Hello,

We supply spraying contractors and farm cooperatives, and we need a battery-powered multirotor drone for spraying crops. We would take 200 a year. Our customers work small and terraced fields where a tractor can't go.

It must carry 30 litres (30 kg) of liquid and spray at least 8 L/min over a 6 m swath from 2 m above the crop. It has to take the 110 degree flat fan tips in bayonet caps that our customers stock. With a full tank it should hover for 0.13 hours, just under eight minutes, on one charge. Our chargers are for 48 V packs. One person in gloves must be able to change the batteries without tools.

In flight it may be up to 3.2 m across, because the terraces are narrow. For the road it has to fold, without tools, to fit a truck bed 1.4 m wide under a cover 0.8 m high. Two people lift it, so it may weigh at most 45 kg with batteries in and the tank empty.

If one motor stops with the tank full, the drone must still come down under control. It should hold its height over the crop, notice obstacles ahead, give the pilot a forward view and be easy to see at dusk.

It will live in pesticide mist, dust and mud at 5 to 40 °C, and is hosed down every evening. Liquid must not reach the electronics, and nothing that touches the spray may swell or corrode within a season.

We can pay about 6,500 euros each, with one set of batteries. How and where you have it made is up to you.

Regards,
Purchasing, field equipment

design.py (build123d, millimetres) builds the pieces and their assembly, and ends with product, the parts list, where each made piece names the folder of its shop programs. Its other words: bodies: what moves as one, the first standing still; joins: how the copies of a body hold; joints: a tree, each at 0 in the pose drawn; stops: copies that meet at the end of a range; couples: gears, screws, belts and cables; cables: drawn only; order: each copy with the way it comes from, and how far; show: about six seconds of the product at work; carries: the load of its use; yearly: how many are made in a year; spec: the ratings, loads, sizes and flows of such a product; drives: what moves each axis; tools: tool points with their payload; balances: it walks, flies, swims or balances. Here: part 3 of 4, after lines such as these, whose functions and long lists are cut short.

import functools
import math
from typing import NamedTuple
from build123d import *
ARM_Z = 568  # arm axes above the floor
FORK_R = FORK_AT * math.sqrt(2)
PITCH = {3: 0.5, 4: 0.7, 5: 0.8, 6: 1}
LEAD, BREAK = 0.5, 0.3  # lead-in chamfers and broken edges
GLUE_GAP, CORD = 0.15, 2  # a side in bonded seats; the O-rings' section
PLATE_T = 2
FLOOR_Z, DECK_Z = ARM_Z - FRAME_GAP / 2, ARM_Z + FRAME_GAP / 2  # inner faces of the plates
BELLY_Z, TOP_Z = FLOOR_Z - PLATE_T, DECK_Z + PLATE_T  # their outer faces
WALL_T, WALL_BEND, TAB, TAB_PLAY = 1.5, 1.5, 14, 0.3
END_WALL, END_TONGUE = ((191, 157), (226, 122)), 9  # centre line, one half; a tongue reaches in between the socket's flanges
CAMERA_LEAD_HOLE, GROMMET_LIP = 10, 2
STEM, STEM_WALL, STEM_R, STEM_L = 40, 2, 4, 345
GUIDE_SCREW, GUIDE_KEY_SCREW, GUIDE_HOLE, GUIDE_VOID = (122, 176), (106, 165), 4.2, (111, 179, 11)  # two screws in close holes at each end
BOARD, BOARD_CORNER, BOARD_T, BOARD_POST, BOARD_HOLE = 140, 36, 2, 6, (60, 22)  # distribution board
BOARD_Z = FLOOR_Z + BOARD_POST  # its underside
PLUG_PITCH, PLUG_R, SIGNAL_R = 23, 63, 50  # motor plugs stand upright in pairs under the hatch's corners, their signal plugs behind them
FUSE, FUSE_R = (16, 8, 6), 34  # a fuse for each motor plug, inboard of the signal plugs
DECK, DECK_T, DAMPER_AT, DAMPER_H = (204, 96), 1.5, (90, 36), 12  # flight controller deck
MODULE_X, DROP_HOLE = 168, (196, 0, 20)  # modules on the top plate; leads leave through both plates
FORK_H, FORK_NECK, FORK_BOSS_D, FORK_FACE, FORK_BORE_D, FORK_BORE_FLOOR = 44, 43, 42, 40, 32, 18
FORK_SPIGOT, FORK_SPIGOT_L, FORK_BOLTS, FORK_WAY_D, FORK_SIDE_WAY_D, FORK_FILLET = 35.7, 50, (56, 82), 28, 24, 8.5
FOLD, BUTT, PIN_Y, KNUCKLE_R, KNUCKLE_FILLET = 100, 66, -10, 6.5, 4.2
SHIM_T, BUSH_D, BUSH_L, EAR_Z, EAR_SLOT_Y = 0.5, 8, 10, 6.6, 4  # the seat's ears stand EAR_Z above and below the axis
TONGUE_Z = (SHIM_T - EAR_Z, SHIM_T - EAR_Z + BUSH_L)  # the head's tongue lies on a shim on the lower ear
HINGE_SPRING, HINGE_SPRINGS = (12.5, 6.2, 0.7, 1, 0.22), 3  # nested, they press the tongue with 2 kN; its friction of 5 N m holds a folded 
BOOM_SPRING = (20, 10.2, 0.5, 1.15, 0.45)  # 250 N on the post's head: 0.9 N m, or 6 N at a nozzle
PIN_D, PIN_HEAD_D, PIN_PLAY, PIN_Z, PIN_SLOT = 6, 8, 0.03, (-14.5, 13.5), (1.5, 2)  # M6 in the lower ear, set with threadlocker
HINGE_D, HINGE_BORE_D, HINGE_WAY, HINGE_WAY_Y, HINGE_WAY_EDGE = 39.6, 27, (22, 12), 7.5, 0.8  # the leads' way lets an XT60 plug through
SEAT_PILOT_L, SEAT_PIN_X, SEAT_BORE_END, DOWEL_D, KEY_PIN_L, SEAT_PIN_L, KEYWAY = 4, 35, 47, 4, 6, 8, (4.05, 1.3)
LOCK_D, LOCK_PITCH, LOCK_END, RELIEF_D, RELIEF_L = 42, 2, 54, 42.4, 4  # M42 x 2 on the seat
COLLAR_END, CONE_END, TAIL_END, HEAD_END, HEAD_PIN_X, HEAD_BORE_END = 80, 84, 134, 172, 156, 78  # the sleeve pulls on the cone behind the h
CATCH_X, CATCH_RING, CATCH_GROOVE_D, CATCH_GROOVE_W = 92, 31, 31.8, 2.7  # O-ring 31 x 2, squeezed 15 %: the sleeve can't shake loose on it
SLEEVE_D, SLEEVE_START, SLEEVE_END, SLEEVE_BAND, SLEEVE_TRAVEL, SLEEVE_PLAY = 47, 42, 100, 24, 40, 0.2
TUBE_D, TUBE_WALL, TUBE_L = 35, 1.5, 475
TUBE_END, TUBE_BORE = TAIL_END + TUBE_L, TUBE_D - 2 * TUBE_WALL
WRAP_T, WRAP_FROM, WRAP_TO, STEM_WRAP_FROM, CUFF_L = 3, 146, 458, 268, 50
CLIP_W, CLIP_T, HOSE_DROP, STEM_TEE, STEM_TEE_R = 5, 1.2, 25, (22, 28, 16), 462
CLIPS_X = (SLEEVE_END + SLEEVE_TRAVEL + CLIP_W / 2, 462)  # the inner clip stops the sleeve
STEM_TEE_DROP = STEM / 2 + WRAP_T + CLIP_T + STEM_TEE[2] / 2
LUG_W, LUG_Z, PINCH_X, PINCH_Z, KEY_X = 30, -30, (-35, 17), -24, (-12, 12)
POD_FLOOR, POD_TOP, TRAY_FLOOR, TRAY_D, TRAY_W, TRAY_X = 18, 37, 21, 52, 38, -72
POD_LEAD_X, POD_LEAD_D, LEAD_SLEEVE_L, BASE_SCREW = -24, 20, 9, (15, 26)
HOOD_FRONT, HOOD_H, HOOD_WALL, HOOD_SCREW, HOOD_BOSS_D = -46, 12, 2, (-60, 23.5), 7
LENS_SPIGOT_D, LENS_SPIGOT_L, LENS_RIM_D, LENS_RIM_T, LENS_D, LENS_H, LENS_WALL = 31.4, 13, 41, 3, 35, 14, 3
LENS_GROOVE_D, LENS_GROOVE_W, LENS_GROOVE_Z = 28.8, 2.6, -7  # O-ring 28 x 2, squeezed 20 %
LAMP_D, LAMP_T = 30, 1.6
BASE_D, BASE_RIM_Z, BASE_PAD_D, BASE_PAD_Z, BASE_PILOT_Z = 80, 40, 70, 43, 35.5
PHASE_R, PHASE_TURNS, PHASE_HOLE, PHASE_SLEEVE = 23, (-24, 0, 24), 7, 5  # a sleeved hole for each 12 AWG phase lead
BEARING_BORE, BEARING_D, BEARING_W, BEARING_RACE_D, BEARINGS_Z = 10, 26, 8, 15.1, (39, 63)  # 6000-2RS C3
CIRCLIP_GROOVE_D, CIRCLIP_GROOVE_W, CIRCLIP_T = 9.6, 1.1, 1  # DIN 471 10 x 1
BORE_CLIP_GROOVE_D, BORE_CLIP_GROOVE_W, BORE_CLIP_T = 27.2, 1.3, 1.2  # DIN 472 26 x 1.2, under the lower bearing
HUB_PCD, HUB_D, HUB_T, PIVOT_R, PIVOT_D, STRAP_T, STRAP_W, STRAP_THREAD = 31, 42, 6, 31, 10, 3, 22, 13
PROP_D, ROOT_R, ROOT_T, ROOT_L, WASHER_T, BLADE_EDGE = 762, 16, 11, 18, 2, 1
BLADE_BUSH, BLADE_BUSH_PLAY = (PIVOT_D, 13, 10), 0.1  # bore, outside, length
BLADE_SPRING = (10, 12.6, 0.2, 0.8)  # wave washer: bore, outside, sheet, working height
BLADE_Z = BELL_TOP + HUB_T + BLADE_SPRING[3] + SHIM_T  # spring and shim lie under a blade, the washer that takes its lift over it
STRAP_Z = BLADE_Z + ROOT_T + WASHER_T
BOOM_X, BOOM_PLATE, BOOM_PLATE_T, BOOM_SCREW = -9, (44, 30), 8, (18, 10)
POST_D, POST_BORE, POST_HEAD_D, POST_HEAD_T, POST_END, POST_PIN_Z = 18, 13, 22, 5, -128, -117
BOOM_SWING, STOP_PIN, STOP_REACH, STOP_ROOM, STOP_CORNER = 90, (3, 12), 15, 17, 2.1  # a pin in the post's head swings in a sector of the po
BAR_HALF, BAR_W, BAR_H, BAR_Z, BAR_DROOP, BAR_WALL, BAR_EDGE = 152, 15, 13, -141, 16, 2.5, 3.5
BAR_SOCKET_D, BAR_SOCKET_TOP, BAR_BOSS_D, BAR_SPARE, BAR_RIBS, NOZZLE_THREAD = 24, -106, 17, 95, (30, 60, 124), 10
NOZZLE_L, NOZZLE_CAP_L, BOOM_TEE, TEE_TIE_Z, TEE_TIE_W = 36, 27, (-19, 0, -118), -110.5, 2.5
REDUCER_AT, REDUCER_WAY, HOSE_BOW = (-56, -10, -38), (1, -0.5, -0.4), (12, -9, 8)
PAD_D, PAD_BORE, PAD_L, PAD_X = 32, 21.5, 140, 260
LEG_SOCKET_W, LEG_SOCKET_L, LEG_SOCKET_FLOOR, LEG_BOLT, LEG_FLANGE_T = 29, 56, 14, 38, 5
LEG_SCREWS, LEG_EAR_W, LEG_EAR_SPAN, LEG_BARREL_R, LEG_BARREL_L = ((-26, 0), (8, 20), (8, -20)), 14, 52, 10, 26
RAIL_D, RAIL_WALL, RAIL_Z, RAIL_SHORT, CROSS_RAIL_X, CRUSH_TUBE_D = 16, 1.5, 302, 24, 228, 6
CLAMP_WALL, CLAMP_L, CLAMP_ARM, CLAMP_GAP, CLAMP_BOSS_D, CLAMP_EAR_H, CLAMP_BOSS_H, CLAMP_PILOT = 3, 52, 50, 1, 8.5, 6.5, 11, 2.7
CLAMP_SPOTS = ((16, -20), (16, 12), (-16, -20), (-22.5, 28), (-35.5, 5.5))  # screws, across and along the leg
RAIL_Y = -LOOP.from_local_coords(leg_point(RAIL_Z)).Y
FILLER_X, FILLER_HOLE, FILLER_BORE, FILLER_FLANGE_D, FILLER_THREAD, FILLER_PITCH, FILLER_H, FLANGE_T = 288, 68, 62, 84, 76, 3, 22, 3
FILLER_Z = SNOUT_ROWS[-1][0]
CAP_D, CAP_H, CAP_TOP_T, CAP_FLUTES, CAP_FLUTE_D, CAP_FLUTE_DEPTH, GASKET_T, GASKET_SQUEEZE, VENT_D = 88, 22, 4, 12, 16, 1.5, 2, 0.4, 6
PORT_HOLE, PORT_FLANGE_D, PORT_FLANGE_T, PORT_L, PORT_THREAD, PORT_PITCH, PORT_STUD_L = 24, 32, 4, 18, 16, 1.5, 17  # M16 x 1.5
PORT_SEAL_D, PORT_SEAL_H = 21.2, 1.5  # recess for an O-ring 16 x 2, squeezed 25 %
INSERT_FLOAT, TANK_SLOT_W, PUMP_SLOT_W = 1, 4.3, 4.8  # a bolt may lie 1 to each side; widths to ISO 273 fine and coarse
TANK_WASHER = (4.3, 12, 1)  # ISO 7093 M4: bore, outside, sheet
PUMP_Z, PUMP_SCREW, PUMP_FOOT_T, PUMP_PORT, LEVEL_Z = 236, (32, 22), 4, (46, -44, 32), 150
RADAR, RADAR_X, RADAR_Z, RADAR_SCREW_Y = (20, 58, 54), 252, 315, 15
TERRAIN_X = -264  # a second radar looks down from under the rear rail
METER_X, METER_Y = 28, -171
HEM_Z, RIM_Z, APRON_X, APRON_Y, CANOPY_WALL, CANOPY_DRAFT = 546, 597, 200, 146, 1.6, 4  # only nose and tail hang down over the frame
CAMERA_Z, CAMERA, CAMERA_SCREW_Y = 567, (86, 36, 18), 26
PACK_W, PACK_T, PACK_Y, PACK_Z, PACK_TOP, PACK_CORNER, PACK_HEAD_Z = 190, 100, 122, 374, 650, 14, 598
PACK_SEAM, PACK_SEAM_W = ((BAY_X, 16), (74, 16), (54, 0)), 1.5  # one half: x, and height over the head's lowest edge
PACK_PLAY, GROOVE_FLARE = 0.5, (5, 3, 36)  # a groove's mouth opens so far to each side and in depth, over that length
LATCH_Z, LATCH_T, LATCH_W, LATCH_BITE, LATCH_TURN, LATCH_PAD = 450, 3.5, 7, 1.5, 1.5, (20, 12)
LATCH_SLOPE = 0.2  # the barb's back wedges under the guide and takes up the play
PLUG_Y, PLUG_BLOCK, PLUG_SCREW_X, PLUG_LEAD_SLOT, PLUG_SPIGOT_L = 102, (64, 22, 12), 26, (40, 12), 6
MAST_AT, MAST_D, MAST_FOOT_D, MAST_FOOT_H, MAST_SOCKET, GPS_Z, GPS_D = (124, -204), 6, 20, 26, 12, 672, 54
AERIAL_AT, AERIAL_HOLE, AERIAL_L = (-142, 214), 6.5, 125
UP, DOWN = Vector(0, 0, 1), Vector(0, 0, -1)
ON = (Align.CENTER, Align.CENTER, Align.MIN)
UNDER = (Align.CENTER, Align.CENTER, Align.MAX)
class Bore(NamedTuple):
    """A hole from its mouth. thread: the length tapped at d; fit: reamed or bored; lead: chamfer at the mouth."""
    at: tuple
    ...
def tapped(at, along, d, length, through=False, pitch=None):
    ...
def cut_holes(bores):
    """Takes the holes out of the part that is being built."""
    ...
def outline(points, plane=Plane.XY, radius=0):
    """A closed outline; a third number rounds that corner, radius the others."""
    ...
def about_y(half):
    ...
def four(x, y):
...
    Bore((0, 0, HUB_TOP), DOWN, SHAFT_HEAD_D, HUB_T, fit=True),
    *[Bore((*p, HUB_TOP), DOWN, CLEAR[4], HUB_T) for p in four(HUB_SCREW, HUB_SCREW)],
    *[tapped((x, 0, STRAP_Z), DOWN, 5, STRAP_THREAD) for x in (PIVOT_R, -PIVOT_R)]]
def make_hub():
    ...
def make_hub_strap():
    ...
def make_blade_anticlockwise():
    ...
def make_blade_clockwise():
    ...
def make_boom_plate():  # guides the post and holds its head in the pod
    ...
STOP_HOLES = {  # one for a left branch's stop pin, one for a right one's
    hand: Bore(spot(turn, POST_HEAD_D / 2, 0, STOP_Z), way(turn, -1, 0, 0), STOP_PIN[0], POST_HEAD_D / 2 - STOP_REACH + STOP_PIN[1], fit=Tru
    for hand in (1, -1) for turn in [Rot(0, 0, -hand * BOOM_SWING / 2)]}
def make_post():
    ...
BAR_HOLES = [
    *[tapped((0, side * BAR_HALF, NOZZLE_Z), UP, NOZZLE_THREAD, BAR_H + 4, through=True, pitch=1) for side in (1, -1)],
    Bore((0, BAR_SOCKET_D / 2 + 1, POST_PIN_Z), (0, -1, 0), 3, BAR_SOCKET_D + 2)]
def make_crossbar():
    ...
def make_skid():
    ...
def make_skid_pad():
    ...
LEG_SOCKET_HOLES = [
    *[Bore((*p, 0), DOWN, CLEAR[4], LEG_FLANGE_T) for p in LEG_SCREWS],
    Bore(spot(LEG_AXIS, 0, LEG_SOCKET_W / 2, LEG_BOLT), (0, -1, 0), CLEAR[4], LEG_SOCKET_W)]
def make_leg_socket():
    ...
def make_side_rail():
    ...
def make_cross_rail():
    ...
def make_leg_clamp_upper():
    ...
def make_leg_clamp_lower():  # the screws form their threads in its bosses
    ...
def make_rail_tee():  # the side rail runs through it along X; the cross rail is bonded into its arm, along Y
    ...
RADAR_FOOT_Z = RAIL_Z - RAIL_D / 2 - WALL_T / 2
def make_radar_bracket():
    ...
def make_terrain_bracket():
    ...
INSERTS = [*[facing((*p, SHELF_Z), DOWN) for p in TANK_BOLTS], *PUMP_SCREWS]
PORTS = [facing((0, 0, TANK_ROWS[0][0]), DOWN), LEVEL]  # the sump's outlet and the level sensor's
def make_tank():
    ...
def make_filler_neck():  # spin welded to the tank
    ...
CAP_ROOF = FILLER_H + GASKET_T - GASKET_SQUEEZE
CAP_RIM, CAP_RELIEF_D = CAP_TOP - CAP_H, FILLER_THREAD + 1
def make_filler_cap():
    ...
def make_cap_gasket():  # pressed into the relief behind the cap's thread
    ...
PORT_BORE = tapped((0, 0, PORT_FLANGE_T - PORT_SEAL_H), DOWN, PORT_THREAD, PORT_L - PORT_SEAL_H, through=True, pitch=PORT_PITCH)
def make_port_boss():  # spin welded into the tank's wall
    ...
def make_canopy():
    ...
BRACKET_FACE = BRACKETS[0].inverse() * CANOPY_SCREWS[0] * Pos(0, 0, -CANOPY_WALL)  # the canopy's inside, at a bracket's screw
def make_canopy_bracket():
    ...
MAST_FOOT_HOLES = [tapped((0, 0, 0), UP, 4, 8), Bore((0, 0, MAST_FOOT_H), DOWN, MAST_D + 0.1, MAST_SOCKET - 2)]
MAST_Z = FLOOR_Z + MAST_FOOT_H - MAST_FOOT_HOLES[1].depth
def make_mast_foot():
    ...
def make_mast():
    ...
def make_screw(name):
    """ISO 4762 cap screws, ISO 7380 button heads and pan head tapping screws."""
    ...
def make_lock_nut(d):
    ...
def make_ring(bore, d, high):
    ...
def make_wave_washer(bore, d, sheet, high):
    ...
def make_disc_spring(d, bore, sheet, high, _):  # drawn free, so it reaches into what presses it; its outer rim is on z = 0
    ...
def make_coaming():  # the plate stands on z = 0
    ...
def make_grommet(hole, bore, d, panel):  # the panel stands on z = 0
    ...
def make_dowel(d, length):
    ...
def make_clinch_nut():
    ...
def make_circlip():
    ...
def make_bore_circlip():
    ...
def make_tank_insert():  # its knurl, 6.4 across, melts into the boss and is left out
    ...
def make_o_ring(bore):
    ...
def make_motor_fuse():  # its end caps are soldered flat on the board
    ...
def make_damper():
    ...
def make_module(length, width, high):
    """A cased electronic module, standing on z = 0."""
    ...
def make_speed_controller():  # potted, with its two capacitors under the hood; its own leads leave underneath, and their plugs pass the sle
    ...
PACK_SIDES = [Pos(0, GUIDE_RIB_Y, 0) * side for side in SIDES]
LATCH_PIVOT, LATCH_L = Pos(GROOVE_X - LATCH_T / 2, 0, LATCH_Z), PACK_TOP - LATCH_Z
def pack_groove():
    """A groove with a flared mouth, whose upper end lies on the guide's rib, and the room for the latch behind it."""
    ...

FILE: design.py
def make_battery():
    """The left pack. It hangs on the guides by the ends of its grooves, clear of the tank; its head reaches over the socket."""
    middle, plug_top = PACK_Y + PACK_T / 2, TOP_Z + PLUG_BLOCK[2] + PACK_PLAY
    with BuildPart() as pack:
        with BuildSketch(Plane.XY.offset(PACK_Z)) as plan:
            with Locations((0, middle)):
                Rectangle(PACK_W, PACK_T)
            chamfer(plan.vertices(), PACK_CORNER)
        extrude(amount=PACK_TOP - PACK_Z)
        chamfer(level_edges(pack, PACK_Z), 6)
        chamfer(level_edges(pack, PACK_TOP), 4)
        with BuildPart(mode=Mode.SUBTRACT):  # the seam under the head dips across the broad faces
            seam = about_y([(x, PACK_HEAD_Z + rise) for x, rise in PACK_SEAM])
            extrude(outline([*seam, *[(x, z + PACK_SEAM_W) for x, z in seam[::-1]]], Plane.XZ), PACK_Y + 2 * PACK_T, both=True)
            extrude(offset(plan.sketch, -1, mode=Mode.PRIVATE), PACK_TOP - PACK_Z, dir=UP, mode=Mode.SUBTRACT)
        with Locations((0, PACK_Y + PACK_T, (PACK_Z + PACK_HEAD_Z) / 2)):  # the sunk panel
            Box(PACK_W - 3 * PACK_CORNER, 3, PACK_HEAD_Z - PACK_Z - 24, mode=Mode.SUBTRACT)
        with Locations(*PACK_SIDES):
            add(pack_groove(), mode=Mode.SUBTRACT)
        with Locations((0, PLUG_Y - PLUG_BLOCK[1] / 2, plug_top)):
            Box(PLUG_BLOCK[0] + 4, PACK_T / 2, 32, align=(Align.CENTER, Align.MIN, Align.MIN))
        with Locations(*[(x, PLUG_Y, plug_top) for x in (10, -10)]):  # the two 7 mm contact pins
            Cylinder(3.5, 9, align=UNDER)
        with Locations((0, middle, PACK_TOP)):
            Box(PACK_W - 40, 44, 8, mode=Mode.SUBTRACT)
        with Locations(*[(x, middle, PACK_TOP - 4) for x in (68, -68)]):  # the handle's lugs
            Box(14, 44, 14, align=ON)
        add(Pos(0, middle, PACK_TOP) * make_battery_handle(), mode=Mode.SUBTRACT)
    return pack.part


def make_battery_latch():  # a sprung lever about Y: its barb clicks in under the guide, and a thumb on its pad beside the handle lets it go
    face, catch = LATCH_T / 2, FLOOR_Z - LATCH_Z
    tip = face + PACK_PLAY + LATCH_BITE
    barb = [(face, catch - 14), (tip, catch - 2), (tip, catch - LATCH_BITE * LATCH_SLOPE), (face, catch + PACK_PLAY * LATCH_SLOPE)]
    with BuildPart() as latch:
        lever = [(0, -face), (face, 0), *barb, (face, LATCH_L + 1), (-face, LATCH_L + 1), (-face, 0)]
        extrude(outline(lever, Plane.XZ), LATCH_W / 2, both=True)
        Cylinder(1, 2 * LATCH_W - 1, rotation=(90, 0, 0))
        with BuildSketch(Plane.YZ):
            with Locations((0, LATCH_L + LEAD)):
                RectangleRounded(*LATCH_PAD, 3, align=(Align.CENTER, Align.MIN))
        extrude(amount=face, both=True)
    return latch.part


def make_battery_handle():
    with BuildPart() as handle:
        with BuildSketch(Plane.XZ):
            with BuildLine():
                ThreePointArc((-61, 0), (0, 13), (61, 0))
                ThreePointArc((-61, 7), (0, 20), (61, 7))
                Line((-61, 0), (-61, 7))
                Line((61, 0), (61, 7))
            make_face()
            with Locations((65, 3.5), (-65, 3.5)):  # its ends are held in the lugs
                Rectangle(8, 7)
        extrude(amount=11, both=True)
    return handle.part


def make_battery_socket():
    with BuildPart() as socket:
        with BuildSketch():
            RectangleRounded(*PLUG_BLOCK[:2], 4)
        extrude(amount=PLUG_BLOCK[2])
        with BuildSketch():  # its spigot leads the two cables through the plate
            SlotOverall(*[size - 0.4 for size in PLUG_LEAD_SLOT])
        extrude(amount=-PLUG_SPIGOT_L)
        cut_holes([Bore((x, 0, PLUG_BLOCK[2]), DOWN, 7, 10) for x in (10, -10)] + [Bore((x, 0, 0), UP, 3, 8) for x in (PLUG_SCREW_X, -PLUG_SCREW_X)])
    return socket.part


def make_camera():  # Z points forward; a lens between two lamps
    with BuildPart() as camera:
        with BuildSketch():
            SlotOverall(*CAMERA[:2])
        extrude(amount=CAMERA[2], taper=8)
        fillet(level_edges(camera, CAMERA[2]), 2)
        cut_holes([Bore((x, 0, CAMERA[2]), DOWN, d, 3) for x, d in ((-CAMERA_SCREW_Y, 20), (0, 12), (CAMERA_SCREW_Y, 20))])
        cut_holes([Bore((x, 0, 0), UP, 3, 8) for x in (CAMERA_SCREW_Y, -CAMERA_SCREW_Y)])
    return camera.part


def make_head_lamp():
    with BuildPart() as lamp:
        turned([(20, 0), (20, 3), (16, 5), (8, 6)])
    return lamp.part


def make_gps():
    with BuildPart() as gps:
        revolve(outline([(0, -10), (6, -10), (7, 0), (GPS_D / 2, 1, 2), (GPS_D / 2, 10, 5), (0, 13)], Plane.XZ), Axis.Z)
        cut_holes([Bore((0, 0, -10), UP, MAST_D + 0.1, 10)])
    return gps.part


def make_aerial():  # hangs from z = 0, its SMA thread up through the plate
    with BuildPart() as aerial:
        turned([(4, -AERIAL_L), (7, 3 - AERIAL_L), (9, -22), (11, -20), (11, 0), (6, 0), (6, 9)])
    return aerial.part


def make_aerial_nut():
    with BuildPart() as nut:
        with BuildSketch():
            RegularPolygon(4, 6, major_radius=False)
            Circle(3, mode=Mode.SUBTRACT)
        extrude(amount=3)
    return nut.part


def make_radar():  # its back is at x = 0
    with BuildPart() as radar:
        with BuildSketch(Plane.YZ):
            RectangleRounded(*RADAR[1:], 6)
        extrude(amount=RADAR[0])
        chamfer(radar.faces().sort_by(Axis.X)[-1].edges(), 2)
        cut_holes([Bore((0, y, 0), (1, 0, 0), 3, 8) for y in (RADAR_SCREW_Y, -RADAR_SCREW_Y)])
    return radar.part


def make_pump():
    """Foot on z = 0, motor toward +Y, head with its two ports toward -Y."""
    port_x, port_y, axis_z = PUMP_PORT
    with BuildPart() as pump:
        with BuildSketch():
            RectangleRounded(2 * PUMP_SCREW[0] + 14, 2 * PUMP_SCREW[1] + 20, 5)
            with Locations(*[Location((x, y), math.degrees(math.atan2(y, x))) for x, y in four(*PUMP_SCREW)]):  # the slots' flanks bear on the inserts
                SlotCenterToCenter(2 * INSERT_FLOAT, PUMP_SLOT_W, mode=Mode.SUBTRACT)
        extrude(amount=PUMP_FOOT_T)
        Box(30, 2 * PUMP_SCREW[1], axis_z, align=ON)
        with Locations(Plane.ZX * Pos(axis_z, 0, -22)):
            Cylinder(26, 56, align=ON)
            Cylinder(20, 62, align=ON)
        with BuildSketch(Plane.XZ.offset(22)):
            with Locations((0, axis_z)):
                RectangleRounded(54, 52, 12)
        extrude(amount=36)
        with BuildSketch(Plane.XZ.offset(58)):
            with Locations((0, axis_z)):
                RectangleRounded(30, 28, 6)
        extrude(amount=12)
        with Locations(Plane.XZ.offset(58) * Pos(0, axis_z)):  # the heads of its four screws
            with GridLocations(40, 38, 2, 2):
                Cylinder(3.5, 2.5, align=ON)
        with Locations((0, port_y, axis_z)):
            Cylinder(9, 2 * port_x - 16, rotation=(0, 90, 0))
        cut_holes([Bore((side * (port_x - 8), port_y, axis_z), (-side, 0, 0), 13, 9) for side in (1, -1)])
    return pump.part


def make_pump_fitting():
    with BuildPart() as fitting:
        turned([(13, -8), (13, 0), (19, 0), (19, 12), (15, 12), (15, 14), (20, 14), (20, 16)], [(8, -8), (8, 2), (12, 2), (12, 16)])
    return fitting.part


def push_in(d, reach, ways, high=0):
    """The barrels of a push-in fitting for hose of diameter d, each with its collet and passage."""
    for direction in ways:
        with Locations(Plane((0, 0, high), z_dir=direction)):
            Cylinder(d / 2 + 2.5, reach - 3, align=ON)
            Cylinder(d / 2 + 1, reach, align=ON)
    cut_holes([Bore((0, 0, high), direction, d, reach) for direction in ways])


def make_outlet_tee():  # Z points down, away from the sump
    with BuildPart() as tee:
        turned([(PORT_THREAD, -PORT_STUD_L), (PORT_THREAD, 0), (26, 0), (26, 5), (19, 7), (19, 22)])
        push_in(12, 22, [(1, 0, 0), (-1, 0, 0)], 13)
        cut_holes([Bore((0, 0, -PORT_STUD_L), UP, 10, PORT_STUD_L + 13)])
    return tee.part


def make_stem_tee():  # X runs out along the stem
    with BuildPart() as tee:
        Box(*STEM_TEE)
        fillet(tee.edges().filter_by(Axis.X), 5)
        with Locations((-11, 0, 0), (11, 7, 0), (11, -7, 0)):
            Cylinder(6.5, 14, rotation=(0, 90, 0))
        cut_holes([Bore((-18, 0, 0), (1, 0, 0), 8, 20), *[Bore((18, y, 0), (-1, 0, 0), 8, 20) for y in (7, -7)]])
    return tee.part


def make_boom_tee():
    with BuildPart() as tee:
        Box(12, 12, 12)
        push_in(6, 17, [(0, 1, 0), (0, -1, 0), UP])
    return tee.part


def make_reducer():
    with BuildPart() as reducer:
        turned([(11, -18), (13, -16), (13, -4), (9, -2), (9, 2), (11, 4), (11, 16), (9, 18)], [(8, -18), (8, -4), (6, 0), (6, 18)])
    return reducer.part


def make_flow_meter():  # clipped on a cross rail, which runs along Y; one inlet below, two outlets above
    with BuildPart() as meter:
        with Locations((METER_X, 0, 0)):
            Box(30, 36, 30)
        fillet(meter.edges().filter_by(Axis.Z), 8)
        with Locations((METER_X, 0, 0)):
            Cylinder(9, 26, align=UNDER)
        with Locations((METER_X, 8, 0), (METER_X, -8, 0)):
            Cylinder(6.5, 26, align=ON)
        Cylinder(RAIL_D / 2 + 2.5, 16, rotation=(90, 0, 0))
        Box(METER_X, 16, 10, align=(Align.MIN, Align.CENTER, Align.CENTER))
        Cylinder(RAIL_D / 2, 16, rotation=(90, 0, 0), mode=Mode.SUBTRACT)
        cut_holes([Bore((METER_X, 0, -26), UP, 12, 26), *[Bore((METER_X, y, 26), DOWN, 8, 28) for y in (8, -8)]])
    return meter.part


def make_level_sensor():
    with BuildPart() as sensor:
        turned([(2, -PORT_STUD_L - 6), (12, -PORT_STUD_L), (PORT_THREAD, -PORT_STUD_L), (PORT_THREAD, 0), (26, 0), (26, 5), (10, 8), (10, 14)])
    return sensor.part


def make_strainer():  # its rim lies in the filler neck
    with BuildPart() as strainer:
        turned([(48, -45), (FILLER_BORE - 2, 0), (FILLER_BORE + 2.5, 0), (FILLER_BORE + 2.5, 1.5)], [(0, -45), (0, -44), (46, -44), (FILLER_BORE - 4, 1.5)])
    return strainer.part


def make_vent_valve():  # its stem buttons through the cap from inside; suction lifts its skirt, and liquid shuts it
    with BuildPart() as valve:
        tip = -CAP_TOP_T - 3
        turned([(VENT_D - 2, tip), (VENT_D + 1.5, -CAP_TOP_T), (VENT_D, -CAP_TOP_T), (VENT_D, 0), (22, 0), (22, 0.6), (8, 3)])
    return valve.part

def make_nozzle_body():  # its shoulder is at z = 0; the anti-drip valve points along +Y
    with BuildPart() as body:
        turned([(14, -NOZZLE_L - 8), (14, -NOZZLE_L), (16, -NOZZLE_L), (16, 0), (NOZZLE_THREAD, 0), (NOZZLE_THREAD, BAR_H + 7)])
        with Locations(Plane.ZX * Pos(-20, 0, 0)):
            Cylinder(9, 14, align=ON)
            Cylinder(5.5, 36, align=ON)
            with Locations((0, 0, 12)):
                Cylinder(12, 14, align=ON)
                with PolarLocations(12, 6):
                    Cylinder(2.5, 14, align=ON)
        cut_holes([Bore((0, 0, BAR_H + 7), DOWN, 6, BAR_H + NOZZLE_L + 15)])
    return body.part


def make_nozzle_cap():
    with BuildPart() as cap:
        turned([(8, -NOZZLE_CAP_L), (10, 5 - NOZZLE_CAP_L), (20, 7 - NOZZLE_CAP_L), (24, -12), (24, -2), (21, 0)], [(1, -NOZZLE_CAP_L), (6, -16), (6, -8), (14, -8), (14, 0)])
        with Locations((12.5, 0, -14), (-12.5, 0, -14)):  # its wings
            Box(9, 3.5, 13)
    return cap.part


def make_hose_clip():
    with BuildPart() as clip:
        with BuildSketch(Plane.YZ):
            Circle(TUBE_D / 2 + CLIP_T)
            with Locations((0, -HOSE_DROP)):
                Circle(7)
                Circle(4.2, mode=Mode.SUBTRACT)
            Circle(TUBE_D / 2, mode=Mode.SUBTRACT)
        extrude(amount=CLIP_W / 2, both=True)
    return clip.part


def make_cable_tie():  # a figure of eight round a stem and the tee under it
    with BuildPart() as tie:
        with BuildSketch(Plane.YZ):
            for grow, mode in ((CLIP_T, Mode.ADD), (0, Mode.SUBTRACT)):
                RectangleRounded(*[STEM + 2 * (WRAP_T + grow)] * 2, STEM_R + WRAP_T + grow, mode=mode)
                with Locations((0, -STEM_TEE_DROP)):
                    RectangleRounded(STEM_TEE[1] + 2 * grow, STEM_TEE[2] + 2 * grow, 5 + grow, mode=mode)
        extrude(amount=CLIP_W / 2, both=True)
    return tie.part


def make_tee_tie():  # a figure of eight round the crossbar's socket and the tee's inlet
    with BuildPart() as tie:
        with BuildSketch():
            for grow, mode in ((CLIP_T, Mode.ADD), (0, Mode.SUBTRACT)):
                Circle(BAR_SOCKET_D / 2 + grow, mode=mode)
                with Locations(BOOM_TEE[:2]):
                    Circle(5.5 + grow, mode=mode)
        extrude(amount=TEE_TIE_W)
    return tie.part


def make_branch_wrap():
    with BuildPart() as wrap:
        outer = TUBE_D + 2 * WRAP_T
        turned([(outer - 2, WRAP_FROM), (outer + 2, WRAP_FROM + 8), (outer, WRAP_FROM + 40), (outer, WRAP_TO - 12), (outer + 1, WRAP_TO - 5), (outer - 2, WRAP_TO)],
               [(TUBE_D, WRAP_FROM), (TUBE_D, WRAP_TO)], Axis.X)
    return wrap.part


def make_stem_wrap():  # thicker over the fork's bolts
    end = FORK_R - FORK_NECK
    with BuildPart() as wrap:
        for x, thick in ((STEM_WRAP_FROM, WRAP_T), (end - CUFF_L - 8, WRAP_T), (end - CUFF_L, WRAP_T + 2.5), (end, WRAP_T + 2.5)):
            with BuildSketch(Plane.YZ.offset(x)):
                RectangleRounded(STEM + 2 * thick, STEM + 2 * thick, STEM_R + thick)
        loft(ruled=True)
        with BuildSketch(Plane.YZ):
            RectangleRounded(STEM, STEM, STEM_R)
        extrude(amount=FORK_R, mode=Mode.SUBTRACT)
        cut_holes([Bore((FORK_R - b, 0, STEM / 2 + WRAP_T), DOWN, 11, 2 * STEM) for b in FORK_BOLTS])
    return wrap.part


# ================================================================ every copy's place
FLIP = Rot(180, 0, 0)  # a screw that is driven upward


def on(places, *offsets):
    return [place * offset for place in places for offset in offsets]


def at_height(z, points):
    return [Pos(*tuple(p)[:2], z) for p in points]


def handed(hand, x, y, z):
    return Vector(x, hand * y, z)


def heads(bores, stand_off=0):
    """Screws at the mouths of these holes, stand_off further out."""
    return [facing(Vector(b.at) - Vector(b.along) * stand_off, -Vector(b.along)) for b in bores]


FRAME_SCREWS = [*SOCKET_SCREWS, *SPACER_SPOTS]
FORK_BOLT_PLACES = on(STEMS, *[Pos(FORK_R - b, 0, 0) for b in FORK_BOLTS])
CLAMP_PLACES = on(LEG_CLAMPS, *[Pos(*p) for p in CLAMP_SPOTS])
LEG_BOLT_PLACES = on(LEG_SOCKETS, heads(LEG_SOCKET_HOLES[-1:])[0])
TANK_SEATS, PUMP_SEATS = on(at_height(RAIL_Z - RAIL_D / 2 - WALL_T, TANK_BOLTS), FLIP), on(PUMP_SCREWS, Pos(0, 0, PUMP_FOOT_T))
FILLER = Pos(FILLER_X, 0, FILLER_Z)
OUTLET, SENSOR = on(PORTS, Pos(0, 0, PORT_FLANGE_T))
METERS = on(SIDES, Pos(CROSS_RAIL_X, METER_Y, RAIL_Z))
PUMP_PORTS = on(PUMPS, *[facing((side * (PUMP_PORT[0] - 8), *PUMP_PORT[1:]), (side, 0, 0)) for side in (-1, 1)])
STEM_TEES = on(STEMS, Pos(STEM_TEE_R, 0, -STEM_TEE_DROP))
REDUCERS = [pod * facing(handed(hand, *REDUCER_AT), handed(hand, *REDUCER_WAY)) for pod, hand in zip(PODS, HANDS)]
BOOM_TEES = on(BOOMS, Pos(BOOM_TEE))
PLUGS = on(SIDES, Pos(0, PLUG_Y, TOP_Z))
AERIALS = [Pos(AERIAL_AT[0], side * AERIAL_AT[1], BELLY_Z) for side in (1, -1)]
DECK_TOP = TOP_Z + DAMPER_H + DECK_T
RADAR_PLACE, TERRAIN_PLACE = Pos(RADAR_X, 0, RADAR_Z), Pos(TERRAIN_X, 0, RADAR_FOOT_Z - WALL_T / 2) * Rot(0, 90, 0)
LATCHES = on(on(SIDES, *PACK_SIDES), LATCH_PIVOT)
KNUCKLES = on(HINGES, Pos(BUTT, PIN_Y, 0))
CONTROLLER, POWER_MODULE, RECEIVER = (76, 56, 22), (44, 56, 16), (44, 60, 14)
MODULE_PLACES = [Pos(0, 0, DECK_TOP), Pos(MODULE_X - 14, 0, TOP_Z), Pos(14 - MODULE_X, 0, TOP_Z)]

PLACES = {
    "Bottom plate": [Pos(0, 0, BELLY_Z)],
    "Top plate": [Pos(0, 0, DECK_Z)],
    "Coaming": [Pos(0, 0, DECK_Z)],
    "Bay wall": on(SIDES, Pos(0, 0, ARM_Z)),
    "End wall": on(SIDES, Pos(0, 0, ARM_Z)),
    "Plate grommet": [side * Pos(*DROP_HOLE[:2], z) for z in (BELLY_Z, DECK_Z) for side in SIDES],
    "Wall grommet": on(SIDES, facing((END_WALL[-1][0] - WALL_T / 2, 0, ARM_Z), (1, 0, 0))),
    "Spacer": at_height(FLOOR_Z, SPACER_SPOTS),
    "Stem socket": ROOTS,
    "Battery guide": [Pos(0, 0, ARM_Z) * turn for turn in (Rot(0, 0, 0), Rot(0, 180, 0), Rot(0, 0, 180), FLIP)],
    "Top screw": at_height(TOP_Z, [*FRAME_SCREWS, *four(*GUIDE_KEY_SCREW)]),
    "Bottom screw": on(at_height(BELLY_Z, [*SOCKET_SCREWS, *STAY_SPOTS, *four(*GUIDE_SCREW), *four(*GUIDE_KEY_SCREW), MAST_AT]), FLIP),
    "Canopy bracket": BRACKETS,
    "Bracket screw": on(BRACKETS, Pos(0, 0, WALL_T)),
    "Clinch nut": on(BRACKETS, BRACKET_FACE * Pos(0, 0, -WALL_T) * FLIP),
    "Board post": at_height(FLOOR_Z, four(*BOARD_HOLE)),
    "Board stud": on(at_height(BELLY_Z, four(*BOARD_HOLE)), FLIP),
    "Distribution board": [Pos(0, 0, BOARD_Z)],
    "Motor fuse": on(STEMS, *[Pos(FUSE_R, side * PLUG_PITCH / 2, BOARD_Z + BOARD_T - ARM_Z) for side in (1, -1)]),
    "Board nut": at_height(BOARD_Z + BOARD_T, four(*BOARD_HOLE)),
    "Battery socket": PLUGS,
    "Socket screw": on(at_height(DECK_Z, four(PLUG_SCREW_X, PLUG_Y)), FLIP),
    "Damper": at_height(TOP_Z, four(*DAMPER_AT)),
    "Damper screw": [*on(at_height(DECK_Z, four(*DAMPER_AT)), FLIP), *at_height(DECK_TOP, four(*DAMPER_AT))],
    "Deck": [Pos(0, 0, TOP_Z + DAMPER_H)],
    "Flight controller": MODULE_PLACES[:1],
    "Power module": MODULE_PLACES[1:2],
    "Receiver": MODULE_PLACES[2:],
    "Canopy": [Pos()],
    "Canopy screw": CANOPY_SCREWS,
    "Camera": [NOSE],
    "Head lamp": on([NOSE], *[Pos(x, 0, CAMERA[2] - 3) for x in (CAMERA_SCREW_Y, -CAMERA_SCREW_Y)]),
    "Camera screw": on([NOSE], *[Pos(x, 0, -CANOPY_WALL) * FLIP for x in (CAMERA_SCREW_Y, -CAMERA_SCREW_Y)]),
    "Mast foot": [Pos(*MAST_AT, FLOOR_Z)],
    "Mast": [Pos(*MAST_AT, MAST_Z)],
    "GPS antenna": [Pos(*MAST_AT, GPS_Z)],
    "Aerial": AERIALS,
    "Aerial nut": on(AERIALS, Pos(0, 0, PLATE_T)),
    "Battery": SIDES,
    "Battery handle": on(SIDES, Pos(0, PACK_Y + PACK_T / 2, PACK_TOP)),
    "Battery latch": LATCHES,
    "Skid": LOOPS,
    "Skid pad": on(LOOPS, Pos(PAD_X, 0), Pos(-PAD_X, 0)),
    "Leg socket": LEG_SOCKETS,
    "Leg socket screw": on(LEG_SOCKETS, *[Pos(*p, -LEG_FLANGE_T) * FLIP for p in LEG_SCREWS]),
    "Leg bolt": LEG_BOLT_PLACES,
    "Leg nut": on(LEG_BOLT_PLACES, Pos(0, 0, -LEG_SOCKET_W) * FLIP),
    "Side rail": on(SIDES, Pos(0, -RAIL_Y, RAIL_Z)),
    "Cross rail": on(SIDES, Pos(CROSS_RAIL_X, 0, RAIL_Z) * Rot(0, 0, 90)),
    "Rail tee": on(SIDES, Pos(CROSS_RAIL_X, -RAIL_Y, RAIL_Z), Pos(-CROSS_RAIL_X, -RAIL_Y, RAIL_Z)),
    "Leg clamp upper": LEG_CLAMPS,
    "Leg clamp lower": LEG_CLAMPS,
    "Clamp screw": on(CLAMP_PLACES, Pos(0, 0, CLAMP_EAR_H)),
    "Tank": [Pos()],
    "Tank insert": INSERTS,
    "Crush tube": at_height(RAIL_Z - RAIL_D / 2, TANK_BOLTS),
    "Tank washer": TANK_SEATS,
    "Tank bolt": on(TANK_SEATS, Pos(0, 0, TANK_WASHER[2])),
    "Filler neck": [FILLER],
    "Strainer": [FILLER * Pos(0, 0, FILLER_H - 2)],
    "Filler cap": [FILLER],
    "Cap gasket": [FILLER * Pos(0, 0, FILLER_H - GASKET_SQUEEZE)],
    "Vent valve": [FILLER * Pos(0, 0, CAP_ROOF) * FLIP],
    "Port boss": PORTS,
    "Port seal": on([OUTLET, SENSOR], Pos(0, 0, -PORT_SEAL_H / 2)),
    "Outlet tee": [OUTLET],
    "Level sensor": [SENSOR],
    "Pump": PUMPS,
    "Pump fitting": PUMP_PORTS,
    "Pump washer": PUMP_SEATS,
    "Pump screw": on(PUMP_SEATS, Pos(0, 0, TANK_WASHER[2])),
    "Flow meter": METERS,
    "Radar bracket": [Pos()],
    "Radar": [RADAR_PLACE],
    "Terrain bracket": [Pos(0, 0, TERRAIN_PLACE.position.Z)],
    "Terrain radar": [TERRAIN_PLACE],
    "Radar screw": on([RADAR_PLACE, TERRAIN_PLACE], *[facing((-WALL_T, y, 0), (-1, 0, 0)) for y in (RADAR_SCREW_Y, -RADAR_SCREW_Y)]),
    "Stem": ROOTS,
    "Root bolt": at_height(TOP_Z, ROOT_BOLT_SPOTS),
    "Root nut": on(at_height(BELLY_Z, ROOT_BOLT_SPOTS), FLIP),
    "Fork": FORKS,
    "Fork bolt": on(FORK_BOLT_PLACES, Pos(0, 0, STEM / 2)),
    "Fork nut": on(FORK_BOLT_PLACES, Pos(0, 0, -STEM / 2) * FLIP),
    "Stem wrap": STEMS,
    "Stem tee": STEM_TEES,
    "Cable tie": on(STEMS, Pos(STEM_TEE_R, 0, 0)),
    "Hinge seat": HINGES,
    "Key pin": on(HINGES, Pos(SEAT_PIN_X, 0, FORK_BOSS_D / 2 - KEY_PIN_L)),
    "Seat pin": on(HINGES, Pos(SEAT_PIN_X, 0, -HINGE_BORE_D / 2 - SEAT_PIN_L)),
    "Hinge pin": KNUCKLES,
    "Hinge shim": on(KNUCKLES, Pos(0, 0, -EAR_Z)),
    "Hinge spring": on(KNUCKLES, *[Pos(0, 0, TONGUE_Z[1] + k * HINGE_SPRING[2]) for k in range(HINGE_SPRINGS)]),
    "Hinge bush": on(KNUCKLES, Pos(0, 0, TONGUE_Z[0])),
    "Hinge head": HINGES,
    "Sleeve ring": on(BRANCHES, facing((CATCH_X, 0, 0), (1, 0, 0))),
    "Branch": BRANCHES,
    "Branch pin": on(BRANCHES, Pos(HEAD_PIN_X, 0, -TUBE_D / 2)),
    "Lock sleeve": BRANCHES,
    "Branch wrap": BRANCHES,
    "Hose clip": on(BRANCHES, *[Pos(x, 0, 0) for x in CLIPS_X]),
    "Reducer": REDUCERS,
    "Pod": PODS,
    "Pinch screw": on(PODS, *heads(POD_SIDE_HOLES[:2])),
    "Key screw": on(PODS, *heads(POD_SIDE_HOLES[4:])),
    "Lead sleeve": on(PODS, Pos(POD_LEAD_X, 0, TRAY_FLOOR - LEAD_SLEEVE_L)),
    "Speed controller": PODS,
    "Pod hood": on(PODS, Pos(0, 0, POD_TOP)),
    "Hood screw": on(PODS, *heads(POD_TOP_HOLES[4:6], HOOD_H)),
    "Lens": LAMPS,
    "Lamp board": on(LAMPS, Pos(0, 0, -LENS_SPIGOT_L - LAMP_T)),
    "Lens seal": on(LAMPS, Pos(0, 0, LENS_GROOVE_Z)),
    "Motor base": PODS,
    "Phase grommet": on(PODS, *at_height(POD_TOP, PHASE_SPOTS)),
    "Base screw": on(PODS, *[Pos(*p, POD_FLOOR) * FLIP for p in four(*BASE_SCREW)]),
    "Bearing outer ring": on(PODS, *[Pos(0, 0, z) for z in BEARINGS_Z]),
    "Bearing inner ring": on(ROTORS, *[Pos(0, 0, z) for z in BEARINGS_Z]),
    "Distance ring": PODS,
    "Bearing spacer": ROTORS,
    "Bore circlip": on(PODS, Pos(0, 0, BASE_GROOVE[1] - BORE_CLIP_T)),
    "Stator": PODS,
    "Magnet ring": ROTORS,
    "Bell": ROTORS,
    "Motor shaft": ROTORS,
    "Circlip": on(ROTORS, Pos(0, 0, SHAFT_GROOVE[1] - CIRCLIP_T - 0.05)),
    "Hub": ROTORS,
    "Hub screw": on(ROTORS, *heads(HUB_HOLES[1:5])),
    "Blade spring": on(PIVOTS, Pos(0, 0, HUB_TOP)),
    "Blade shim": on(PIVOTS, Pos(0, 0, BLADE_Z - SHIM_T)),
    "Blade anticlockwise": on([p for j, p in enumerate(PIVOTS) if j // 2 % 2], Pos(0, 0, BLADE_Z)),
    "Blade clockwise": on([p for j, p in enumerate(PIVOTS) if not j // 2 % 2], Pos(0, 0, BLADE_Z)),
    "Blade bush": on(PIVOTS, Pos(0, 0, BLADE_Z + (ROOT_T - BLADE_BUSH[2]) / 2)),
    "Blade washer": on(PIVOTS, Pos(0, 0, BLADE_Z + ROOT_T)),
    "Hub strap": on(ROTORS, Pos(0, 0, STRAP_Z)),
    "Strap screw": on(PIVOTS, Pos(0, 0, STRAP_Z + STRAP_T)),
    "Boom plate": on(PODS, Pos(BOOM_X, 0, LUG_Z - BOOM_PLATE_T)),
    "Boom screw": on(PODS, *heads(POD_BOTTOM_HOLES, BOOM_PLATE_T)),
    "Boom spring": on(PODS, Pos(PILOT_SEAT.at) * FLIP),
    "Post": BOOMS,
    "Stop pin": [boom * heads([STOP_HOLES[hand]], -STOP_HOLES[hand].depth)[0] for boom, hand in zip(BOOMS, HANDS)],
    "Post pin": on(BOOMS, facing((0, 12, POST_PIN_Z), (0, -1, 0))),
    "Crossbar": BOOMS,
    "Boom tee": BOOM_TEES,
    "Tee tie": on(BOOMS, Pos(0, 0, TEE_TIE_Z)),
    "Nozzle body": NOZZLES,
    "Nozzle cap": on(NOZZLES, Pos(0, 0, -NOZZLE_L)),
}

# Standard parts, stainless but for the nylon blade washer, by their names in the standards. Screws that have no lock nut are set with threadlocker.
STANDARD = {
    "Top screw": "ISO7380 M4x10", "Bottom screw": "ISO7380 M4x8", "Bracket screw": "ISO4762 M4x12", "Board stud": "ISO7380 M3x16",
    "Socket screw": "ISO7380 M3x8", "Damper screw": "ISO7380 M3x6", "Canopy screw": "ISO7380 M3x6", "Camera screw": "ISO7380 M3x8",
    "Leg socket screw": "ISO4762 M4x16", "Leg bolt": "ISO7380 M4x35", "Clamp screw": "TAPPING 3.5x16", "Tank bolt": "ISO7380 M4x25",
    "Pump screw": "ISO4762 M4x12", "Radar screw": "ISO7380 M3x8", "Root bolt": "ISO7380 M5x60", "Fork bolt": "ISO7380 M5x50",
    "Pinch screw": "ISO4762 M4x25", "Key screw": "ISO7380 M3x5", "Hood screw": "ISO7380 M3x18",
    "Base screw": "ISO4762 M4x25", "Hub screw": "ISO4762 M4x12", "Strap screw": "ISO7380 M5x14", "Boom screw": "ISO4762 M3x14",
    "Board nut": "ISO10511 M3", "Leg nut": "ISO10511 M4", "Root nut": "ISO7040 M5", "Fork nut": "ISO7040 M5",
    "Key pin": "ISO2338 4x6", "Seat pin": "ISO2338 4x8", "Stop pin": "ISO2338 3x12", "Branch pin": "ISO2338 4x35", "Post pin": "ISO2338 3x24",
    "Blade washer": "NYLON M10", "Clinch nut": "CLINCH M3"}


def copies(name, piece):
    return [place * piece for place in PLACES[name]]


def screws(name):
    return copies(name, make_screw(STANDARD[name]))


if __name__ == "__main__":
    assembly = Compound(children=[
        *copies("Bottom plate", make_bottom_plate()),  # Bottom plate
        *copies("Top plate", make_top_plate()),  # Top plate
        *copies("Coaming", make_coaming()),  # Coaming
        *copies("Bay wall", make_bay_wall()),  # Bay wall
        *copies("End wall", make_end_wall()),  # End wall
        *copies("Plate grommet", make_grommet(DROP_HOLE[2], 15, 25, PLATE_T)),  # Plate grommet
        *copies("Wall grommet", make_grommet(CAMERA_LEAD_HOLE, 7, 14, WALL_T)),  # Wall grommet
        *copies("Spacer", make_spacer()),  # Spacer
        *copies("Stem socket", make_stem_socket()),  # Stem socket
        *copies("Battery guide", make_battery_guide()),  # Battery guide
        *screws("Top screw"),  # Top screw
        *screws("Bottom screw"),  # Bottom screw
        *copies("Canopy bracket", make_canopy_bracket()),  # Canopy bracket
        *screws("Bracket screw"),  # Bracket screw
        *copies("Clinch nut", make_clinch_nut()),  # Clinch nut
        *copies("Board post", make_ring(3.2, 6, BOARD_POST)),  # Board post
        *screws("Board stud"),  # Board stud
        *copies("Distribution board", make_distribution_board()),  # Distribution board
        *copies("Motor fuse", make_motor_fuse()),  # Motor fuse
        *copies("Board nut", make_lock_nut(3)),  # Board nut
        *copies("Battery socket", make_battery_socket()),  # Battery socket
        *screws("Socket screw"),  # Socket screw
        *copies("Damper", make_damper()),  # Damper
        *screws("Damper screw"),  # Damper screw
        *copies("Deck", make_deck()),  # Deck
        *copies("Flight controller", make_module(*CONTROLLER)),  # Flight controller
        *copies("Power module", make_module(*POWER_MODULE)),  # Power module
        *copies("Receiver", make_module(*RECEIVER)),  # Receiver
        *copies("Canopy", make_canopy()),  # Canopy
        *screws("Canopy screw"),  # Canopy screw
        *copies("Camera", make_camera()),  # Camera
        *copies("Head lamp", make_head_lamp()),  # Head lamp
        *screws("Camera screw"),  # Camera screw
        *copies("Mast foot", make_mast_foot()),  # Mast foot
        *copies("Mast", make_mast()),  # Mast
        *copies("GPS antenna", make_gps()),  # GPS antenna
        *copies("Aerial", make_aerial()),  # Aerial
        *copies("Aerial nut", make_aerial_nut()),  # Aerial nut
        *copies("Battery", make_battery()),  # Battery
        *copies("Battery handle", make_battery_handle()),  # Battery handle
        *copies("Battery latch", make_battery_latch()),  # Battery latch
        *copies("Skid", make_skid()),  # Skid
        *copies("Skid pad", make_skid_pad()),  # Skid pad
        *copies("Leg socket", make_leg_socket()),  # Leg socket
        *screws("Leg socket screw"),  # Leg socket screw
        *screws("Leg bolt"),  # Leg bolt
        *copies("Leg nut", make_lock_nut(4)),  # Leg nut
        *copies("Side rail", make_side_rail()),  # Side rail
        *copies("Cross rail", make_cross_rail()),  # Cross rail
        *copies("Rail tee", make_rail_tee()),  # Rail tee
        *copies("Leg clamp upper", make_leg_clamp_upper()),  # Leg clamp upper
        *copies("Leg clamp lower", make_leg_clamp_lower()),  # Leg clamp lower
        *screws("Clamp screw"),  # Clamp screw
        *copies("Tank", make_tank()),  # Tank
        *copies("Tank insert", make_tank_insert()),  # Tank insert
        *copies("Crush tube", make_ring(4.3, CRUSH_TUBE_D, RAIL_D)),  # Crush tube
        *copies("Tank washer", make_ring(*TANK_WASHER)),  # Tank washer
        *screws("Tank bolt"),  # Tank bolt
        *copies("Filler neck", make_filler_neck()),  # Filler neck
        *copies("Strainer", make_strainer()),  # Strainer
        *copies("Filler cap", make_filler_cap()),  # Filler cap
        *copies("Cap gasket", make_cap_gasket()),  # Cap gasket
        *copies("Vent valve", make_vent_valve()),  # Vent valve
        *copies("Port boss", make_port_boss()),  # Port boss
        *copies("Port seal", make_o_ring(PORT_THREAD)),  # Port seal
        *copies("Outlet tee", make_outlet_tee()),  # Outlet tee
        *copies("Level sensor", make_level_sensor()),  # Level sensor
        *copies("Pump", make_pump()),  # Pump
        *copies("Pump fitting", make_pump_fitting()),  # Pump fitting
        *copies("Pump washer", make_ring(*TANK_WASHER)),  # Pump washer
        *screws("Pump screw"),  # Pump screw
        *copies("Flow meter", make_flow_meter()),  # Flow meter
        *copies("Radar bracket", make_radar_bracket()),  # Radar bracket
        *copies("Radar", make_radar()),  # Radar
        *copies("Terrain bracket", make_terrain_bracket()),  # Terrain bracket
        *copies("Terrain radar", make_radar()),  # Terrain radar
        *screws("Radar screw"),  # Radar screw
        *copies("Stem", make_stem()),  # Stem
        *screws("Root bolt"),  # Root bolt
        *copies("Root nut", make_lock_nut(5)),  # Root nut
        *copies("Fork", make_fork()),  # Fork
        *screws("Fork bolt"),  # Fork bolt
        *copies("Fork nut", make_lock_nut(5)),  # Fork nut
        *copies("Stem wrap", make_stem_wrap()),  # Stem wrap
        *copies("Stem tee", make_stem_tee()),  # Stem tee
        *copies("Cable tie", make_cable_tie()),  # Cable tie
        *copies("Hinge seat", make_hinge_seat()),  # Hinge seat
        *copies("Key pin", make_dowel(DOWEL_D, KEY_PIN_L)),  # Key pin
        *copies("Seat pin", make_dowel(DOWEL_D, SEAT_PIN_L)),  # Seat pin
        *copies("Hinge pin", make_hinge_pin()),  # Hinge pin
        *copies("Hinge shim", make_ring(PIN_D, 2 * PIN_D, SHIM_T)),  # Hinge shim
        *copies("Hinge spring", make_disc_spring(*HINGE_SPRING)),  # Hinge spring
        *copies("Hinge bush", make_ring(PIN_D, BUSH_D, BUSH_L)),  # Hinge bush
        *copies("Hinge head", make_hinge_head()),  # Hinge head
        *copies("Sleeve ring", make_o_ring((CATCH_GROOVE_D + TUBE_D + SLEEVE_PLAY) / 2 - CORD)),  # Sleeve ring
        *copies("Branch", make_branch()),  # Branch
        *copies("Branch pin", make_dowel(DOWEL_D, TUBE_D)),  # Branch pin
        *copies("Lock sleeve", make_lock_sleeve()),  # Lock sleeve
        *copies("Branch wrap", make_branch_wrap()),  # Branch wrap
        *copies("Hose clip", make_hose_clip()),  # Hose clip
        *copies("Reducer", make_reducer()),  # Reducer
        *copies("Pod", make_pod()),  # Pod
        *screws("Pinch screw"),  # Pinch screw
        *screws("Key screw"),  # Key screw
        *copies("Lead sleeve", make_ring(POD_LEAD_D - 2, POD_LEAD_D + 0.08, LEAD_SLEEVE_L)),  # Lead sleeve
        *copies("Speed controller", make_speed_controller()),  # Speed controller
        *copies("Pod hood", make_pod_hood()),  # Pod hood
        *screws("Hood screw"),  # Hood screw
        *copies("Lens", make_lens()),  # Lens
        *copies("Lamp board", make_lamp_board()),  # Lamp board
        *copies("Lens seal", make_o_ring((LENS_GROOVE_D + TUBE_BORE) / 2 - CORD)),  # Lens seal
        *copies("Motor base", make_motor_base()),  # Motor base
        *copies("Phase grommet", make_ring(PHASE_SLEEVE, PHASE_HOLE + 0.08, BASE_PAD_Z - POD_TOP)),  # Phase grommet
        *screws("Base screw"),  # Base screw

        *copies("Bearing outer ring", make_ring(BEARING_RACE_D, BEARING_D, BEARING_W)),  # Bearing outer ring
        *copies("Bearing inner ring", make_ring(BEARING_BORE, BEARING_RACE_D, BEARING_W)),  # Bearing inner ring
        *copies("Distance ring", make_distance_ring()),  # Distance ring
        *copies("Bearing spacer", make_bearing_spacer()),  # Bearing spacer
        *copies("Bore circlip", make_bore_circlip()),  # Bore circlip
        *copies("Stator", make_stator()),  # Stator
        *copies("Magnet ring", make_magnet_ring()),  # Magnet ring
        *copies("Bell", make_bell()),  # Bell
        *copies("Motor shaft", make_motor_shaft()),  # Motor shaft
        *copies("Circlip", make_circlip()),  # Circlip
        *copies("Hub", make_hub()),  # Hub
        *screws("Hub screw"),  # Hub screw
        *copies("Blade washer", make_ring(10.5, 20, WASHER_T)),  # Blade washer
        *copies("Blade anticlockwise", make_blade_anticlockwise()),  # Blade anticlockwise
        *copies("Blade clockwise", make_blade_clockwise()),  # Blade clockwise
        *copies("Blade bush", make_ring(*BLADE_BUSH)),  # Blade bush
        *copies("Blade spring", make_wave_washer(*BLADE_SPRING)),  # Blade spring
        *copies("Blade shim", make_ring(PIVOT_D, 16, SHIM_T)),  # Blade shim
        *copies("Hub strap", make_hub_strap()),  # Hub strap
        *screws("Strap screw"),  # Strap screw
        *copies("Boom plate", make_boom_plate()),  # Boom plate
        *screws("Boom screw"),  # Boom screw
        *copies("Boom spring", make_disc_spring(*BOOM_SPRING)),  # Boom spring
        *copies("Post", make_post()),  # Post
        *copies("Stop pin", make_dowel(*STOP_PIN)),  # Stop pin
        *copies("Post pin", make_dowel(3, 24)),  # Post pin
        *copies("Crossbar", make_crossbar()),  # Crossbar
        *copies("Boom tee", make_boom_tee()),  # Boom tee
        *copies("Tee tie", make_tee_tie()),  # Tee tie
        *copies("Nozzle body", make_nozzle_body()),  # Nozzle body
        *copies("Nozzle cap", make_nozzle_cap()),  # Nozzle cap
    ])


# ================================================================ product
ARMS = range(8)


def every(*pieces):
    return [f"{piece}-{n + 1}" for piece in pieces for n in range(len(PLACES[piece]))]


def share(i, count, *pieces):
    """The copies of these pieces that belong to the i-th of count like assemblies."""
    return [f"{piece}-{i * each + n + 1}" for piece in pieces for each in [len(PLACES[piece]) // count] for n in range(each)]


def of(i, *pieces):
    return share(i, 8, *pieces)


def blade(j):
    """Blade j, counted two to an arm. Neighbouring rotors turn opposite ways."""
    return f"Blade {'anti' * (j // 2 % 2)}clockwise-{j // 4 * 2 + j % 2 + 1}"


def xyz(vector):
    return [round(v, 4) for v in vector]


def pairs(first, second, how):
    """Joins each copy of first to the copy of second that carries it."""
    a, b = every(first), every(second)
    return [[name, b[n * len(b) // len(a)], how] for n, name in enumerate(a)]


def threads(*bores):
    return [{"male": False, "d": b.d, "pitch": b.pitch, "from": xyz(b.at), "to": xyz(Vector(b.at) + Vector(b.along) * b.thread)} for b in bores if b.thread]


def thread(male, d, pitch, start, end):
    return {"male": male, "d": d, "pitch": pitch, "from": start, "to": end}


def made(name, material, finish, **more):
    return {name: {"folder": name.lower().replace(" ", "_"), "material": material, "finish": finish, **more}}


def bought(name, what, material, finish, grams, **more):
    return {name: {"bought": what, "material": material, "finish": finish, "grams": grams, **more}}


BLACK, NYLON, ALLOY, HARD_ALLOY, SHEET = "black anodised", "#1d1e22 plastic", "aluminium 6061-T6", "aluminium 7075-T6", "aluminium 5052-H32"
MOTOR = "frameless brushless outrunner motor 8125, 100 KV, 48 V 2800 W, 3.75 N m, 5.5 N m peak"
PACK = "smart lithium battery 13S 48 V 16 Ah 15C with BMS, thermistor, fuse, switch and two sprung latch levers"
NOZZLE = "spray nozzle with anti-drip valve, push-in 6, flat fan tip 110-015 in a bayonet cap"
FPV = "FPV camera with two LED lamps 12 V 8 W"
PUMP = "brushless diaphragm pump 48 V 60 W, 5 L/min, 10 bar, with driver, slotted foot and push-in ports 12"
LARGE_WASHER = ("large washer ISO7093 M4, 12 x 1, stainless", "stainless steel 304", "stainless steel", 0.78)
TURNS = SLEEVE_TRAVEL / LOCK_PITCH * 360
RADAR_THREADS = threads(*[tapped((0, y, 0), (1, 0, 0), 3, 8) for y in (RADAR_SCREW_Y, -RADAR_SCREW_Y)])
PORT_STUD = thread(True, PORT_THREAD, PORT_PITCH, [0, 0, 0], [0, 0, -PORT_STUD_L])

pieces = {
    **made("Bottom plate", HARD_ALLOY, BLACK), **made("Top plate", HARD_ALLOY, BLACK), **made("Bay wall", SHEET, BLACK), **made("End wall", SHEET, BLACK),
    **made("Spacer", ALLOY, BLACK, threads=threads(*SPACER_HOLES)), **made("Stem socket", ALLOY, BLACK, threads=threads(*SOCKET_HOLES)),
    **made("Battery guide", "aluminium 6063-T6", BLACK, threads=threads(*GUIDE_HOLES)), **made("Canopy bracket", SHEET, "aluminium"), **made("Deck", SHEET, BLACK),
    **made("Distribution board", "FR4", "green"), **made("Canopy", "ASA", "#ff5a0a plastic"),
    **made("Mast foot", ALLOY, BLACK, threads=threads(*MAST_FOOT_HOLES)), **made("Mast", ALLOY, "aluminium"),
    **made("Skid", ALLOY, "black paint"), **made("Skid pad", "rubber EPDM", "#303030 rubber"), **made("Leg socket", ALLOY, BLACK),
    **made("Side rail", ALLOY, BLACK), **made("Cross rail", ALLOY, BLACK), **made("Rail tee", "PA6-GF30", NYLON),
    **made("Leg clamp upper", "PA6-GF30", NYLON), **made("Leg clamp lower", "PA6-GF30", NYLON), **made("Radar bracket", SHEET, BLACK),
    **made("Terrain bracket", SHEET, BLACK), **made("Tank", "HDPE", "#eeecf4 plastic"),
    **made("Filler neck", "HDPE", "#eeecf4 plastic", threads=[thread(True, FILLER_THREAD, FILLER_PITCH, [0, 0, FLANGE_T + 5], [0, 0, FILLER_H])]),
    **made("Filler cap", "PP", "black plastic", threads=[thread(False, FILLER_THREAD, FILLER_PITCH, [0, 0, CAP_RIM], [0, 0, CAP_ROOF - 5])]),
    **made("Cap gasket", "rubber FKM", "black rubber"), **made("Port boss", "HDPE", "black plastic", threads=threads(PORT_BORE)),
    **made("Stem", ALLOY, BLACK), **made("Fork", ALLOY, BLACK), **made("Hinge head", HARD_ALLOY, BLACK), **made("Branch", ALLOY, BLACK),
    **made("Hinge seat", HARD_ALLOY, BLACK, threads=[thread(True, LOCK_D, LOCK_PITCH, [FORK_FACE, 0, 0], [LOCK_END, 0, 0]), *threads(*SEAT_HOLES)]),
    **made("Lock sleeve", ALLOY, BLACK, threads=[thread(False, LOCK_D, LOCK_PITCH, [SLEEVE_START, 0, 0], [LOCK_END, 0, 0])]),
    **made("Hinge pin", "stainless steel 303", "stainless steel", threads=[thread(True, PIN_D, PITCH[PIN_D], [0, 0, PIN_Z[0]], [0, 0, TONGUE_Z[0]])]),
    **made("Pod", "aluminium 6063-T6", BLACK, threads=threads(*POD_TOP_HOLES, *POD_BOTTOM_HOLES, *POD_SIDE_HOLES)), **made("Pod hood", "PA6-GF30", NYLON),
    **made("Lens", "PC", "#b8f0dc clear"), **made("Lamp board", "FR4", "green"),
    **made("Motor base", ALLOY, BLACK, threads=threads(*BASE_HOLES)), **made("Distance ring", ALLOY, "aluminium"), **made("Bearing spacer", ALLOY, "aluminium"),
    **made("Bell", ALLOY, BLACK, threads=threads(*BELL_HOLES)), **made("Motor shaft", "stainless steel 303", "stainless steel"),
    **made("Hub", HARD_ALLOY, BLACK, threads=threads(*HUB_HOLES)), **made("Hub strap", HARD_ALLOY, BLACK),
    **made("Blade anticlockwise", "PA6-GF30", "#2a2c36 plastic"), **made("Blade clockwise", "PA6-GF30", "#2a2c36 plastic"),
    **made("Boom plate", "acetal (POM)", "black plastic"), **made("Post", ALLOY, BLACK), **made("Crossbar", "PA6-GF30", NYLON, threads=threads(*BAR_HOLES)),
    **{name: {"bought": standard, **({} if name == "Blade washer" else {"finish": "stainless steel"})} for name, standard in STANDARD.items()},
    "Bearing outer ring": {"bought": "BEARING 6000"}, "Bearing inner ring": {"bought": "BEARING 6000"},
    **{name: {"bought": f"ORING {bore}x{CORD}", "material": "rubber FKM", "finish": "black rubber"} for name, bore in (("Port seal", PORT_THREAD), ("Lens seal", 28), ("Sleeve ring", CATCH_RING))},
    **bought("Stator", MOTOR, "laminated silicon steel and copper", "copper", 440), **bought("Magnet ring", MOTOR, "steel ring with neodymium magnets", "#202020 paint", 135),
    **bought("Circlip", "shaft circlip DIN 471 10 x 1, groove 9.6 x 1.1", "spring steel", "blackened spring steel", 0.4),
    **bought("Bore circlip", "bore circlip DIN 472 26 x 1.2, groove 27.2 x 1.3", "spring steel", "blackened spring steel", 1.6),
    **bought("Blade bush", "sintered bronze bush 10 x 13 x 10", "sintered bronze", "bronze", 3.6),
    **bought("Blade spring", "wave spring washer for bearing 624, 12.6 x 10 x 0.2, 15 N", "spring steel", "bright steel", 0.07, flexible=True),
    **bought("Blade shim", "shim ring 10 x 16 x 0.5, stainless, DIN 988", "stainless steel 304", "stainless steel", 0.48),
    **bought("Boom spring", "disc spring DIN 2093 C, 20 x 10.2 x 0.5, 254 N", "spring steel", "zinc steel", 0.9, flexible=True),
    **bought("Hinge spring", "disc spring DIN 2093 A, 12.5 x 6.2 x 0.7, 660 N", "spring steel", "zinc steel", 0.5, flexible=True),
    **bought("Hinge shim", "shim ring 6 x 12 x 0.5, stainless, DIN 988", "stainless steel 304", "stainless steel", 0.33),
    **bought("Coaming", "rubber edge trim for a 2 mm panel, with a lip 8 high, 530 long", "rubber EPDM", "black rubber", 19, flexible=True),
    **bought("Plate grommet", "rubber grommet for a 20 mm hole, 20 x 15, 2 mm panel", "rubber", "black rubber", 1.9, flexible=True),
    **bought("Wall grommet", "rubber grommet for a 10 mm hole, 10 x 7, 1.5 mm panel", "rubber", "black rubber", 0.7, flexible=True),
    **bought("Phase grommet", "silicone cable sleeve 7 x 5 x 6", "silicone", "black rubber", 0.2),
    **bought("Lead sleeve", "silicone cable sleeve 20 x 18 x 9", "silicone", "black rubber", 0.6),
    **bought("Hinge bush", "wrapped composite bush 6 x 8 x 10", "mild steel strip with sintered bronze and PTFE lining", "tin-plated steel", 1.65),
    **bought("Speed controller", "potted FOC speed controller 12S to 14S, 80 A, with 12 V lamp output", "aluminium and potting", "dark grey plastic", 75),
    **bought("Battery", PACK, "pouch cells in a PC case", "#a9adb2 plastic", 4966), **bought("Battery handle", PACK, "TPU", "black plastic", 20),
    **bought("Battery latch", PACK, "PC", "#a9adb2 plastic", 7),
    **bought("Battery socket", "anti-spark battery socket, two 7 mm contacts, 150 A, 300 A in bursts", "PA66 and gilt copper", "#f0a020 plastic", 40,
             threads=threads(*[tapped((x, 0, 0), UP, 3, 8) for x in (PLUG_SCREW_X, -PLUG_SCREW_X)])),
    **bought("Flight controller", "crop spraying flight controller 5 V 4 W with gyros and barometer, on foam tape", "aluminium case", "dark grey paint", 95),
    **bought("Power module", "power module 60 V to 12 V 3 A and 5 V 3 A with CAN hub, on foam tape", "aluminium case", "dark grey paint", 55),
